Operators of vacuum furnaces measure the charge temperature with long thermocouple probes in a metal holding tube. They need a KF40 to 22 mm tube compression adapter: it clamps to a standard port and lets the tube through, holds it at any chosen depth and seals round it. The depth differs from furnace to furnace, so the tube must slide right through before it is fixed.

A technician sets the probe in a workshop. The same probe later comes out for calibration and goes back to the same depth. The furnace runs under high vacuum and is sometimes backfilled above atmospheric pressure, which must not push the probe out. Nothing facing the chamber may trap gas or shed dirt.

The adapter sells at a middle price beside other vacuum fittings. The port, clamp, centering ring and probe are the customer's own.

| Need | Target or limit |
|---|---|
| Port | ISO 2861 DN40: flange 55 mm across, rim 3 mm, back taper 15 degrees, recess 41.2 mm across and at least 2.5 mm deep |
| Room behind the flange, over the adapter's full height | 41 mm across |
| Probe tube | metal, 22 mm outside, slides right through |
| Height from the adapter's own sealing face | 35 mm at most |
| Pressure | 1e-7 mbar to 5 bar above atmosphere |
| Temperature, as the port's rubber seal allows | 150 °C lasting, 200 °C bake-out |
| Refits of one probe at one depth | at least 15 |
| Tools | spanner and bench vice |
| Volume | 200 a year |

---

**Holding a tube that must first slide**

The port fixes the lower end, so I start with the tube. At 5 bar the gas pushes on its full section: 0.5 MPa x π/4 x 22² = 190 N. The seal must carry that, survive a 200 °C bake-out and leave the tube free until the depth is set.

A rubber ring squeezed by a nut is the cheap answer. With friction of 0.3 it would need 190 / 0.3 = 633 N of radial force, or 9 N per mm round the tube. I don't trust rubber to keep that up through bake-outs at 200 °C, so the probe would need a separate clamp, and the rubber would sit against a tube that comes out of a furnace. Welding the tube in is tight, but fixes the depth for good.

I choose two metal ferrules under a nut. The front one seals between a cone and the tube; the back one bends inward and bites. They are stock parts for 22 mm tube, in 316, the back one case-hardened. At 200 a year I buy them as a matched set, which also gives the customer spares.

The bore runs right through: 22.3 mm in body and nut, 22.2 mm in the ferrules. A tube of exactly 22 mm has at least 0.2 mm of play on diameter in each bore.

**Cone, thread and stroke**

The front ferrule tapers at 15 degrees and the body's mouth at 20 degrees, both to the axis. The ferrule's 23 mm tip therefore touches first and closes on the tube before the taper beds in. The mouth opens to 24.6 mm.

The thread must clear 26 mm ferrules and leave metal round the mouth. M28 x 1.5 has a root near 26.2 mm, which leaves a wall of 0.8 mm. 1 1/8-20 UN is 28.6 mm across with a root near 27.0 mm and leaves about 1.2 mm, so I take that. A 32 mm hexagon then has 1.7 mm over the thread at its flats and measures 37 mm over its corners. A 36 mm hexagon would measure 41.6 mm and break the 41 mm limit.

Pull-up is 1.25 to 1.5 turns past finger-tight, or 1.6 to 1.9 mm at a pitch of 1.27 mm. I estimate 25 kN of thrust at about 90 Nm and size the parts that carry the torque for 100 Nm. Nothing may bottom, or the thrust would leave the cones. Finger-tight, the nut's open end stands 2.8 mm above the body's step, so 0.9 mm remains after 1.5 turns. The nut's 12 mm of thread also keeps 0.9 mm. Shared over 15 refits, that allows at most about 0.06 mm, or 17 degrees, each time.

Finger-tight engagement is 9.2 mm, or 7 pitches. Leaving out the 0.85 mm end chamfer and counting half the pitch cylinder as metal, thread shear is 25,000 / (π x 27.7 x 8.35 / 2) = 69 MPa. The lead angle is 0.8 degrees, so the thread locks itself.

Above the engaged thread, the nut's weakest ring has about 245 mm², which gives 102 MPa in plain tension. Lower down, the 30 mm skirt has only 66 mm² outside the thread. Once pulled up, 2.9 mm of its 4.8 mm length is engaged. If the thread shared the thrust evenly, 2.9 / 8.35 of it would pass there, or about 130 MPa. Bending at the lip adds to the tension in the wall; I estimate 300 MPa in the wall and 250 MPa in the 4.5 mm lip, still to be tested. Nut and body therefore need cold-drawn stock with a yield of 500 MPa. Stainless on stainless galls, so the nut's thread gets 5 microns of silver. Grease is ruled out by the vacuum.

**Where the spanner's torque goes**

A second hexagon on the body would let the technician hold it with another spanner. Six millimetres of hexagon in place of the 0.6 mm step adds 5.4 mm to a height of 31.0 mm. At 36.4 mm it breaks the 35 mm limit.

Instead, the flange's rim is held in a bench vice. Plain jaws would touch the round rim along two lines only, so an aluminium block comes in the box: 75 mm square, 15 mm thick, bored right through at 55 mm and then sawn in two. It touches the rim and not the sealing face, and the 2 mm saw cut lets it close. At friction 0.2 the block must press with 100 / (0.2 x 0.0275) = 18 kN in total, spread round the rim. Each half passes on the vice's full force, so 18 / 2 = 9 kN from the vice is enough. On a 5 mm screw with an efficiency of 0.2 that takes 9,000 x 0.005 / (2π x 0.2) = 36 Nm, or 180 N on a 200 mm handle. The price is that the nut can't be tightened on the furnace, where I expect the clamp to slip at about 30 Nm.

The torque passes through the body's neck, 26.8 mm outside and 22.3 mm inside. Its torsion modulus is 1,970 mm³, so it sees 51 MPa.

**Two pieces, one seam**

Turned in one piece from 58 mm bar, flange and body would start as 372 g of steel over their 17.6 mm length. Separately, a 5 mm slice of 58 mm bar and 15.1 mm of 32 mm bar come to about 203 g. More important, cold-drawn bar is usual stock at 32 mm and not at 58 mm, and the thin mouth needs it. So I make two pieces in 316L and weld them.

The body's 26.9 mm spigot enters a 27 mm socket and ends flush with the recess floor, where the torch can reach it. The step seats on the flange's back. One TIG seam without filler, 2 mm deep, runs on the vacuum side only; the gap behind it lies on the air side, so it can't feed gas into the vacuum. At 100 Nm the seam carries 100,000 / 13.5 / (π x 27 x 2) = 44 MPa in shear, against about 98 MPa at yield for annealed 316L. The bore flares to 23 mm over the last 3 mm, so weld shrinkage can't pinch the tube.

**Making it**

At 200 a year, in lots of 50, forging or heading tools would not pay. Flange and body are turned from round bar. The body's cone, bore and thread are cut in one chucking, so that the ferrule sits square to the nut's pull. The nut is sawn from 32 mm hexagon bar in 316, which gives the flats for nothing, then turned from both ends, tumbled and plated.

The sealing face and recess wall are finished after welding, in one chucking, because the heat moves them.

**Putting it together**

The pieces are washed and dried. The body drops into the flange and is welded from the recess. The face is skimmed, the unit passivated and cleaned, the bore gauged and the seam helium tested. The front ferrule goes in nose first, then the back ferrule, and the nut is run on finger-tight.

A pocket in the nut, 26.1 mm across, holds the 26 mm back ferrule within 0.05 mm of the nut's axis, which helps the tube to find its way through when the adapter lies level; the check below shows how far that goes.

**Check against the brief**

- Port: met. 55 mm across, rim 3 mm, taper 15 degrees, recess 41.2 x 2.5 mm. That is the least depth allowed, so its tolerance must run deeper only, measured after the face is skimmed.
- Room behind the flange: met, 37 mm over the nut's corners.
- Tube: missed for a tube 0.1 mm over size; met at mid-tolerance for one of exactly 22 mm, with 0.2 mm of play in the ferrules and 0.3 mm in body and nut. With the adapter level, mid-tolerance thread play can shift the nut by 0.085 mm and the pocket adds 0.05 mm. That is 0.135 mm between the two ferrules, and their bores allow 0.2 mm. At the limits of thread classes 2A and 2B the sum reaches about 0.2 mm and leaves no margin. A tube 0.1 mm over size, which common tube standards allow, has only 0.1 mm of play in the ferrules and can catch even at mid-tolerance. That is a miss: the buyer must still be asked for the largest tube, and the ferrules' bore or the thread's play changed to suit it. Then the worst case is to be tested.
- Height: met, 31.0 mm finger-tight and less once pulled up.
- Pressure: missed until the gap gauge described below is worked out, since a slack pull-up could let the probe go. Also to be tested, both for leaks and for the grip at 190 N. That is only the working load, so before release the grip must also hold 4 x 190 = 760 N, the margin usual for tube fittings. Above atmosphere, the centering ring's O-ring also needs an outer support ring.
- Temperature: to be tested. The adapter itself is all metal; the port's rubber sets the limit.
- 15 refits: to be tested. I expect about 20 from such a set.
- Tools: met. A 32 mm spanner and a vice with plain jaws do the work, because the split aluminium block that fits between the jaws comes with the adapter; it adds to the price.
- No trapped gas or dirt: to be tested. The weld's gap lies on the air side, and the silver stays outside the vacuum.
- Volume: met, in four lots of 50 a year.
- Price: not costed. Pieces, welding, leak test, aluminium block and gap gauge must be added up and set beside the price of other vacuum fittings.

Some weak spots stay. The ferrule profiles are my assumption, so the chosen set must be measured before the first lot, and mouth and pocket matched to it. I expect the mouth's rim to yield locally at the first pull-up and stay about 0.05 mm larger. That takes up thread play, so the growth must be measured on trial pieces, and the thread there relieved if the nut binds. There is no hard stop, so the technician must count turns. Too few could let the gas push the probe out, so before release the adapter needs a gap gauge to go with it: if it enters between nut and step after the first pull-up, the nut isn't tight enough. It will be near 2.8 - 1.6 = 1.2 mm thick, to be set once the chosen ferrules are measured. From 1.25 to 1.5 turns the gap closes by only 1.9 - 1.6 = 0.3 mm, so it must still be checked that the finger-tight gap varies less than that from one set of parts to the next. If the nut is backed off two turns (2.5 mm) with the adapter level and empty, the back ferrule can leave the 1.3 mm pocket and cock; the adapter must then be stood upright and run down again. Once they have bitten, the ferrules don't come off the tube, so a new depth takes a new tube as well as a new pair. The model shows the adapter alone, without the split aluminium block and the gap gauge.

design.py (build123d, millimetres) builds the pieces and their assembly, and ends with product, the parts list, where each made piece names the folder of its shop programs. Its other words: bodies: what moves as one, the first standing still; joins: how the copies of a body hold; joints: a tree, each at 0 in the pose drawn; after: joints that move first; stops: copies that meet at the end of a range; order: each copy with the way it comes from, and how far; show: about six seconds of the product at work; comes_out: pulls right out; part_of: the larger machine; yearly: how many are made in a year; spec: the ratings, loads, sizes and flows of such a product.

FILE: design.py
"""KF40 to 22 mm tube compression adapter: a bored-through double-ferrule fitting, finger-tight."""
from math import ceil, radians, tan

from build123d import *


# Flange, ISO 2861 DN40 (KF40)
FLANGE_D = 55
FLANGE_T = 5
RIM_T = 3
CLAMP_ANGLE = 15
RECESS_D, RECESS_DEPTH = 41.2, 2.5  # takes the KF40 centering ring
LAND_D = FLANGE_D - 2 * (FLANGE_T - RIM_T) / tan(radians(CLAMP_ANGLE))
RECESS_CHAMFER = 0.2
SOCKET_D, SOCKET_CHAMFER = 27, 0.3  # locates the body for welding

# Body, for metric tube of 22 mm outside diameter
TUBE_D = 22
BORE_D = TUBE_D + 0.3  # right through, so that the probe reaches the chamber
FLARE_D, FLARE_L = 23, 3  # the weld may shrink this end without pinching the tube
BODY_L = 12.6  # above the flange
SPIGOT_D, SPIGOT_L = SOCKET_D - 0.1, FLANGE_T - RECESS_DEPTH  # flush with the recess
STEP_D, STEP_H = 29.4, 0.6
NECK_D, NECK_L = 26.8, 2.8  # thread relief, and room for the nut's pull-up
THREAD_D, PITCH = 1.125 * IN, IN / 20  # 1 1/8-20 UN
CREST_D, BODY_PITCH_D = 28.5, 27.66  # ASME B1.1 class 2A
NUT_PITCH_D, SILVER = 27.83, 0.005  # class 2B, measured over the silver that keeps it from galling
THREAD_Z = STEP_H + NECK_L
THREAD_CHAMFER = 0.85  # to below the root
MOUTH_D, MOUTH_ANGLE = 24.6, 20  # sealing cone for the stock 22 mm front ferrule

# Ferrules, a matched stock set for 22 mm double-ferrule tube fittings
FERRULE_D, FERRULE_BORE = 26, TUBE_D + 0.2
FRONT_L = 8
FRONT_TIP_D, FRONT_ANGLE = 23, 15  # slimmer than the mouth, so that the tip closes first
SEAT_D, SEAT_ANGLE = 24.6, 45  # cams the back ferrule's nose inward
BACK_L, NOSE_L = 4, 2.2
BACK_TIP_D, NOSE_D, NOSE_ROOT_D = 22.8, 23.6, 24.2  # the bevel behind the biting edge lies in the seat
HINGE_D, HINGE_L, GRIP_L = 22.8, 2.6, 0.6  # recess behind the gripping land, where the nose bends in
DRIVE_ANGLE = 15  # crown on which the nut bears
BORE_CHAMFER = 0.2  # leads the tube in

# Nut, for a 32 mm spanner
SKIRT_D, SKIRT_H = 30, 4.8
BEAD_H, BEAD_R = 1.3, 0.3
HEX_AF, HEX_H = 32, 13
COLLAR_D, COLLAR_H, COLLAR_R = 31.2, 3.5, 0.5
HEX_Z = SKIRT_H + BEAD_H
NUT_L = HEX_Z + HEX_H + COLLAR_H
LIP_T = 4.5  # guides the tube and bears the pull-up thrust of about 25 kN
CAVITY_D = THREAD_D - PITCH  # the thread's core size
POCKET_D, POCKET_L = FERRULE_D + 0.1, 1.3  # centres the back ferrule, so that the tube finds its way
LEAD_ANGLE = 35  # lifts a ferrule that lies to one side into the pocket
PULL_UP = 1.5 * PITCH  # 1 1/4 to 1 1/2 turns past finger-tight swage the ferrules onto a tube
NUT_TURN = 36


def cone_length(large_d, small_d, angle):
    """Length of a cone between two diameters, with its side at an angle to the axis."""
    return (large_d - small_d) / 2 / tan(radians(angle))


MOUTH_L = cone_length(MOUTH_D, BORE_D, MOUTH_ANGLE)
TAPER_L = cone_length(FERRULE_D, FRONT_TIP_D, FRONT_ANGLE)
SEAT_L = cone_length(SEAT_D, FERRULE_BORE, SEAT_ANGLE)
BEVEL_L = cone_length(NOSE_D, BACK_TIP_D, SEAT_ANGLE)
CROWN_H = cone_length(FERRULE_D, FERRULE_BORE, 90 - DRIVE_ANGLE)
DRIVE_Z = NUT_L - LIP_T - cone_length(POCKET_D, BORE_D, 90 - DRIVE_ANGLE)
POCKET_Z = DRIVE_Z - POCKET_L
CAVITY_L = POCKET_Z - cone_length(CAVITY_D, POCKET_D, LEAD_ANGLE)

# Finger-tight, each tip lies in the cone below it and the nut bears on the back ferrule
MOUTH_Z = FLANGE_T + BODY_L
FRONT_Z = MOUTH_Z - cone_length(MOUTH_D, FRONT_TIP_D, MOUTH_ANGLE)
BACK_Z = FRONT_Z + FRONT_L - cone_length(SEAT_D, BACK_TIP_D, SEAT_ANGLE)
NUT_Z = BACK_Z + BACK_L - cone_length(POCKET_D, FERRULE_BORE, 90 - DRIVE_ANGLE) - DRIVE_Z
ENGAGED = MOUTH_Z - NUT_Z
NUT_THREAD_L = ceil(ENGAGED + PULL_UP + PITCH / 2)


def half_section(*corners):
    """Sketch beside the z axis, through corners given as (diameter, height)."""
    with BuildSketch(Plane.XZ) as section:
        with BuildLine():
            Polyline([(d / 2, z) for d, z in corners], close=True)
        make_face()
    return section.sketch


def circle_at(part, d, z):
    """The round edge of that diameter at that height."""
    circles = part.edges().filter_by(GeomType.CIRCLE)
    return min(circles, key=lambda edge: abs(2 * edge.radius - d) + abs(edge.arc_center.Z - z))


def make_flange():
    """Sealing face on z = 0; the clamp bears on the tapered back."""
    with BuildPart() as flange:
        revolve(half_section((SOCKET_D, RECESS_DEPTH), (RECESS_D, RECESS_DEPTH), (RECESS_D, 0),
                             (FLANGE_D, 0), (FLANGE_D, RIM_T),
                             (LAND_D, FLANGE_T), (SOCKET_D, FLANGE_T)))
        chamfer(circle_at(flange, RECESS_D, 0), RECESS_CHAMFER)
        chamfer(circle_at(flange, SOCKET_D, FLANGE_T), SOCKET_CHAMFER)
    return flange.part


def make_body():
    """The step sits on the flange at z = 0; above it are the neck, the thread and the mouth."""
    with BuildPart() as body:
        revolve(half_section((FLARE_D, -SPIGOT_L), (SPIGOT_D, -SPIGOT_L), (SPIGOT_D, 0),
                             (STEP_D, 0), (STEP_D, STEP_H),
                             (NECK_D, STEP_H), (NECK_D, THREAD_Z),
                             (THREAD_D, THREAD_Z), (THREAD_D, BODY_L),
                             (MOUTH_D, BODY_L), (BORE_D, BODY_L - MOUTH_L), (BORE_D, FLARE_L - SPIGOT_L)))
        chamfer(circle_at(body, THREAD_D, BODY_L), THREAD_CHAMFER)
    return body.part


def make_front_ferrule():
    """Tip on z = 0; it seals between the body's mouth and the tube."""
    with BuildPart() as ferrule:
        revolve(half_section((FERRULE_BORE, 0), (FRONT_TIP_D, 0),
                             (FERRULE_D, TAPER_L), (FERRULE_D, FRONT_L),
                             (SEAT_D, FRONT_L), (FERRULE_BORE, FRONT_L - SEAT_L)))
    return ferrule.part


def make_back_ferrule():
    """Tip on z = 0; it drives the front ferrule and grips the tube."""
    with BuildPart() as ferrule:
        revolve(half_section((FERRULE_BORE, 0), (BACK_TIP_D, 0), (NOSE_D, BEVEL_L),
                             (NOSE_ROOT_D, NOSE_L), (FERRULE_D, NOSE_L),
                             (FERRULE_D, BACK_L - CROWN_H), (FERRULE_BORE, BACK_L),
                             (FERRULE_BORE, GRIP_L + HINGE_L), (HINGE_D, BACK_L / 2), (FERRULE_BORE, GRIP_L)))
        chamfer(circle_at(ferrule, FERRULE_BORE, BACK_L), BORE_CHAMFER)
    return ferrule.part


def make_nut():
    """Open end on z = 0; the cone under its lip drives the ferrules."""
    with BuildPart() as nut:
        with BuildSketch():
            Circle(SKIRT_D / 2)
        extrude(amount=SKIRT_H)
        with BuildSketch(Plane.XY.offset(SKIRT_H)):
            Circle(COLLAR_D / 2)
        extrude(amount=NUT_L - SKIRT_H)
        fillet(circle_at(nut, COLLAR_D, NUT_L), COLLAR_R)
        fillet(circle_at(nut, COLLAR_D, SKIRT_H), BEAD_R)
        with BuildSketch(Plane.XY.offset(HEX_Z)):
            RegularPolygon(HEX_AF / 2, 6, major_radius=False)
        extrude(amount=HEX_H)
        revolve(half_section((0, 0), (THREAD_D, 0), (THREAD_D, NUT_THREAD_L),
                             (CAVITY_D, NUT_THREAD_L), (CAVITY_D, CAVITY_L),
                             (POCKET_D, POCKET_Z), (POCKET_D, DRIVE_Z),
                             (BORE_D, NUT_L - LIP_T), (BORE_D, NUT_L), (0, NUT_L)), mode=Mode.SUBTRACT)
        chamfer(circle_at(nut, BORE_D, NUT_L), BORE_CHAMFER)
    return nut.part


if __name__ == "__main__":
    assembly = Compound(children=[
        Location((0, 0, 0)) * make_flange(),  # Flange-1
        Location((0, 0, FLANGE_T)) * make_body(),  # Body-1
        Location((0, 0, FRONT_Z)) * make_front_ferrule(),  # Front ferrule-1
        Location((0, 0, BACK_Z)) * make_back_ferrule(),  # Back ferrule-1
        Location((0, 0, NUT_Z), (0, 0, NUT_TURN)) * make_nut(),  # Nut-1
    ])

UP = [0, 0, 1]
STAINLESS = "#666664 stainless steel"
NUT_TIGHT = -360 * PULL_UP / PITCH
FRONT_SET = 1.5  # its way down the mouth while its tip closes on the tube
BACK_SET = PULL_UP - FRONT_SET  # the rest of the stroke closes the back ferrule
FRONT_LIFT, BACK_LIFT = 5, 3
NUT_OFF = 360 * ceil((NUT_L - LIP_T + FRONT_LIFT + BACK_LIFT) / PITCH)  # clear of the lifted ferrules

product = {
    "name": "KF40 to 22 mm tube compression adapter",
    "yearly": 200,
    "part_of": "vacuum furnace",
    "pieces": {
        # Body and nut are of cold-drawn stock with a yield of 500 MPa
        "Flange": {"folder": "flange", "material": "stainless steel 316L", "finish": STAINLESS},
        "Body": {"folder": "body", "material": "stainless steel 316L", "finish": STAINLESS,
                 "threads": [{"male": True, "d": THREAD_D, "pitch": PITCH,
                              "from": [0, 0, BODY_L], "to": [0, 0, THREAD_Z]}]},
        "Front ferrule": {"bought": "front ferrule for 22 mm tube fittings, 316, cleaned for vacuum",
                          "material": "stainless steel 316", "finish": STAINLESS, "grams": 6.2},
        "Back ferrule": {"bought": "back ferrule for 22 mm tube fittings, 316, case hardened",
                         "material": "stainless steel 316", "finish": STAINLESS, "grams": 2.5},
        "Nut": {"folder": "nut", "material": "stainless steel 316", "finish": STAINLESS,
                "threads": [{"male": False, "d": THREAD_D, "pitch": PITCH,
                             "from": [0, 0, 0], "to": [0, 0, NUT_THREAD_L]}]},
    },
    "bodies": {"adapter": ["Flange-1", "Body-1"], "nut": ["Nut-1"],
               "front ferrule": ["Front ferrule-1"], "back ferrule": ["Back ferrule-1"]},
    # TIG without filler, 2 deep, on the vacuum side only; then the KF face is finished and the seam helium tested
    "joins": [["Body-1", "Flange-1", "weld"]],
    "joints": [
        # 0 is finger-tight; below it a spanner pulls up with about 90 Nm, and the thread locks itself
        # The pull-up is made on the bench, the flange's rim in bored soft jaws: a KF clamp would slip
        # After 7 turns back the nut is off its thread, and is lifted rather than turned
        {"name": "nut", "type": "screw", "on": "adapter", "moves": "nut", "at": [0, 0, NUT_Z], "axis": UP,
         "pitch": PITCH, "range": [NUT_TIGHT, NUT_OFF], "comes_out": True},
        # Until pulled up, the ferrules only lie in their cones, and lift out once the nut is off
        {"name": "front", "type": "slide", "on": "adapter", "moves": "front ferrule", "at": [0, 0, FRONT_Z],
         "axis": UP, "range": [-FRONT_SET, FRONT_LIFT], "comes_out": True, "after": {"nut": NUT_OFF}},
        {"name": "back", "type": "slide", "on": "front ferrule", "moves": "back ferrule", "at": [0, 0, BACK_Z],
         "axis": UP, "range": [-BACK_SET, BACK_LIFT], "comes_out": True, "after": {"nut": NUT_OFF}},
    ],
    # These pairs first touch at 0 and then yield: there is no hard stop, turns are counted
    "stops": [{"joint": "nut", "at": 0, "between": ["Nut-1", "Back ferrule-1"]},
              {"joint": "back", "at": 0, "between": ["Back ferrule-1", "Front ferrule-1"]},
              {"joint": "front", "at": 0, "between": ["Front ferrule-1", "Body-1"]}],
    "order": [{"put": ["Flange-1"]},
              {"put": ["Body-1"], "from": UP, "travel": 10},
              {"put": ["Front ferrule-1"], "from": UP, "travel": 10},
              {"put": ["Back ferrule-1"], "from": UP, "travel": 10},
              {"put": ["Nut-1"], "from": UP, "travel": 20}],
    "show": [{"move": {"nut": NUT_OFF}, "seconds": 2},
             {"move": {"back": BACK_LIFT, "front": FRONT_LIFT}, "seconds": 0.7},
             {"move": {"back": 0, "front": 0}, "seconds": 0.7},
             {"move": {"nut": 450}, "seconds": 1.6},
             {"move": {"nut": 0}, "seconds": 1.5}],
    "spec": {
        "size": [FLANGE_D, FLANGE_D, 31],
        "mates": [["Flange-1", "KF40 flange", [0, 0, 0], [0, 0, -1]],
                  ["Nut-1", "compression port for tube 22", [0, 0, NUT_Z + NUT_L], UP]],
        "vacuum": ["Flange-1", "Body-1", "Front ferrule-1"], "mbar": 1e-7, "bake_c": 200, "bar": 5,
        "range_c": [0, 150], "grams": 125,
        # The bore is open as delivered; in use the tube fills it and the gas stands still
        "flows": [{"of": "nitrogen", "bar": 5, "in": [0, 0, RECESS_DEPTH], "out": [0, 0, FRONT_Z], "bore": TUBE_D}],
        "loads": [{"in": "Body-1", "bar": 5}, {"joint": "nut", "newton_metres": 100},
                  {"on": "Back ferrule-1", "newtons": 190, "way": UP, "at": [0, 0, BACK_Z]}],  # the tube's thrust
    },
}
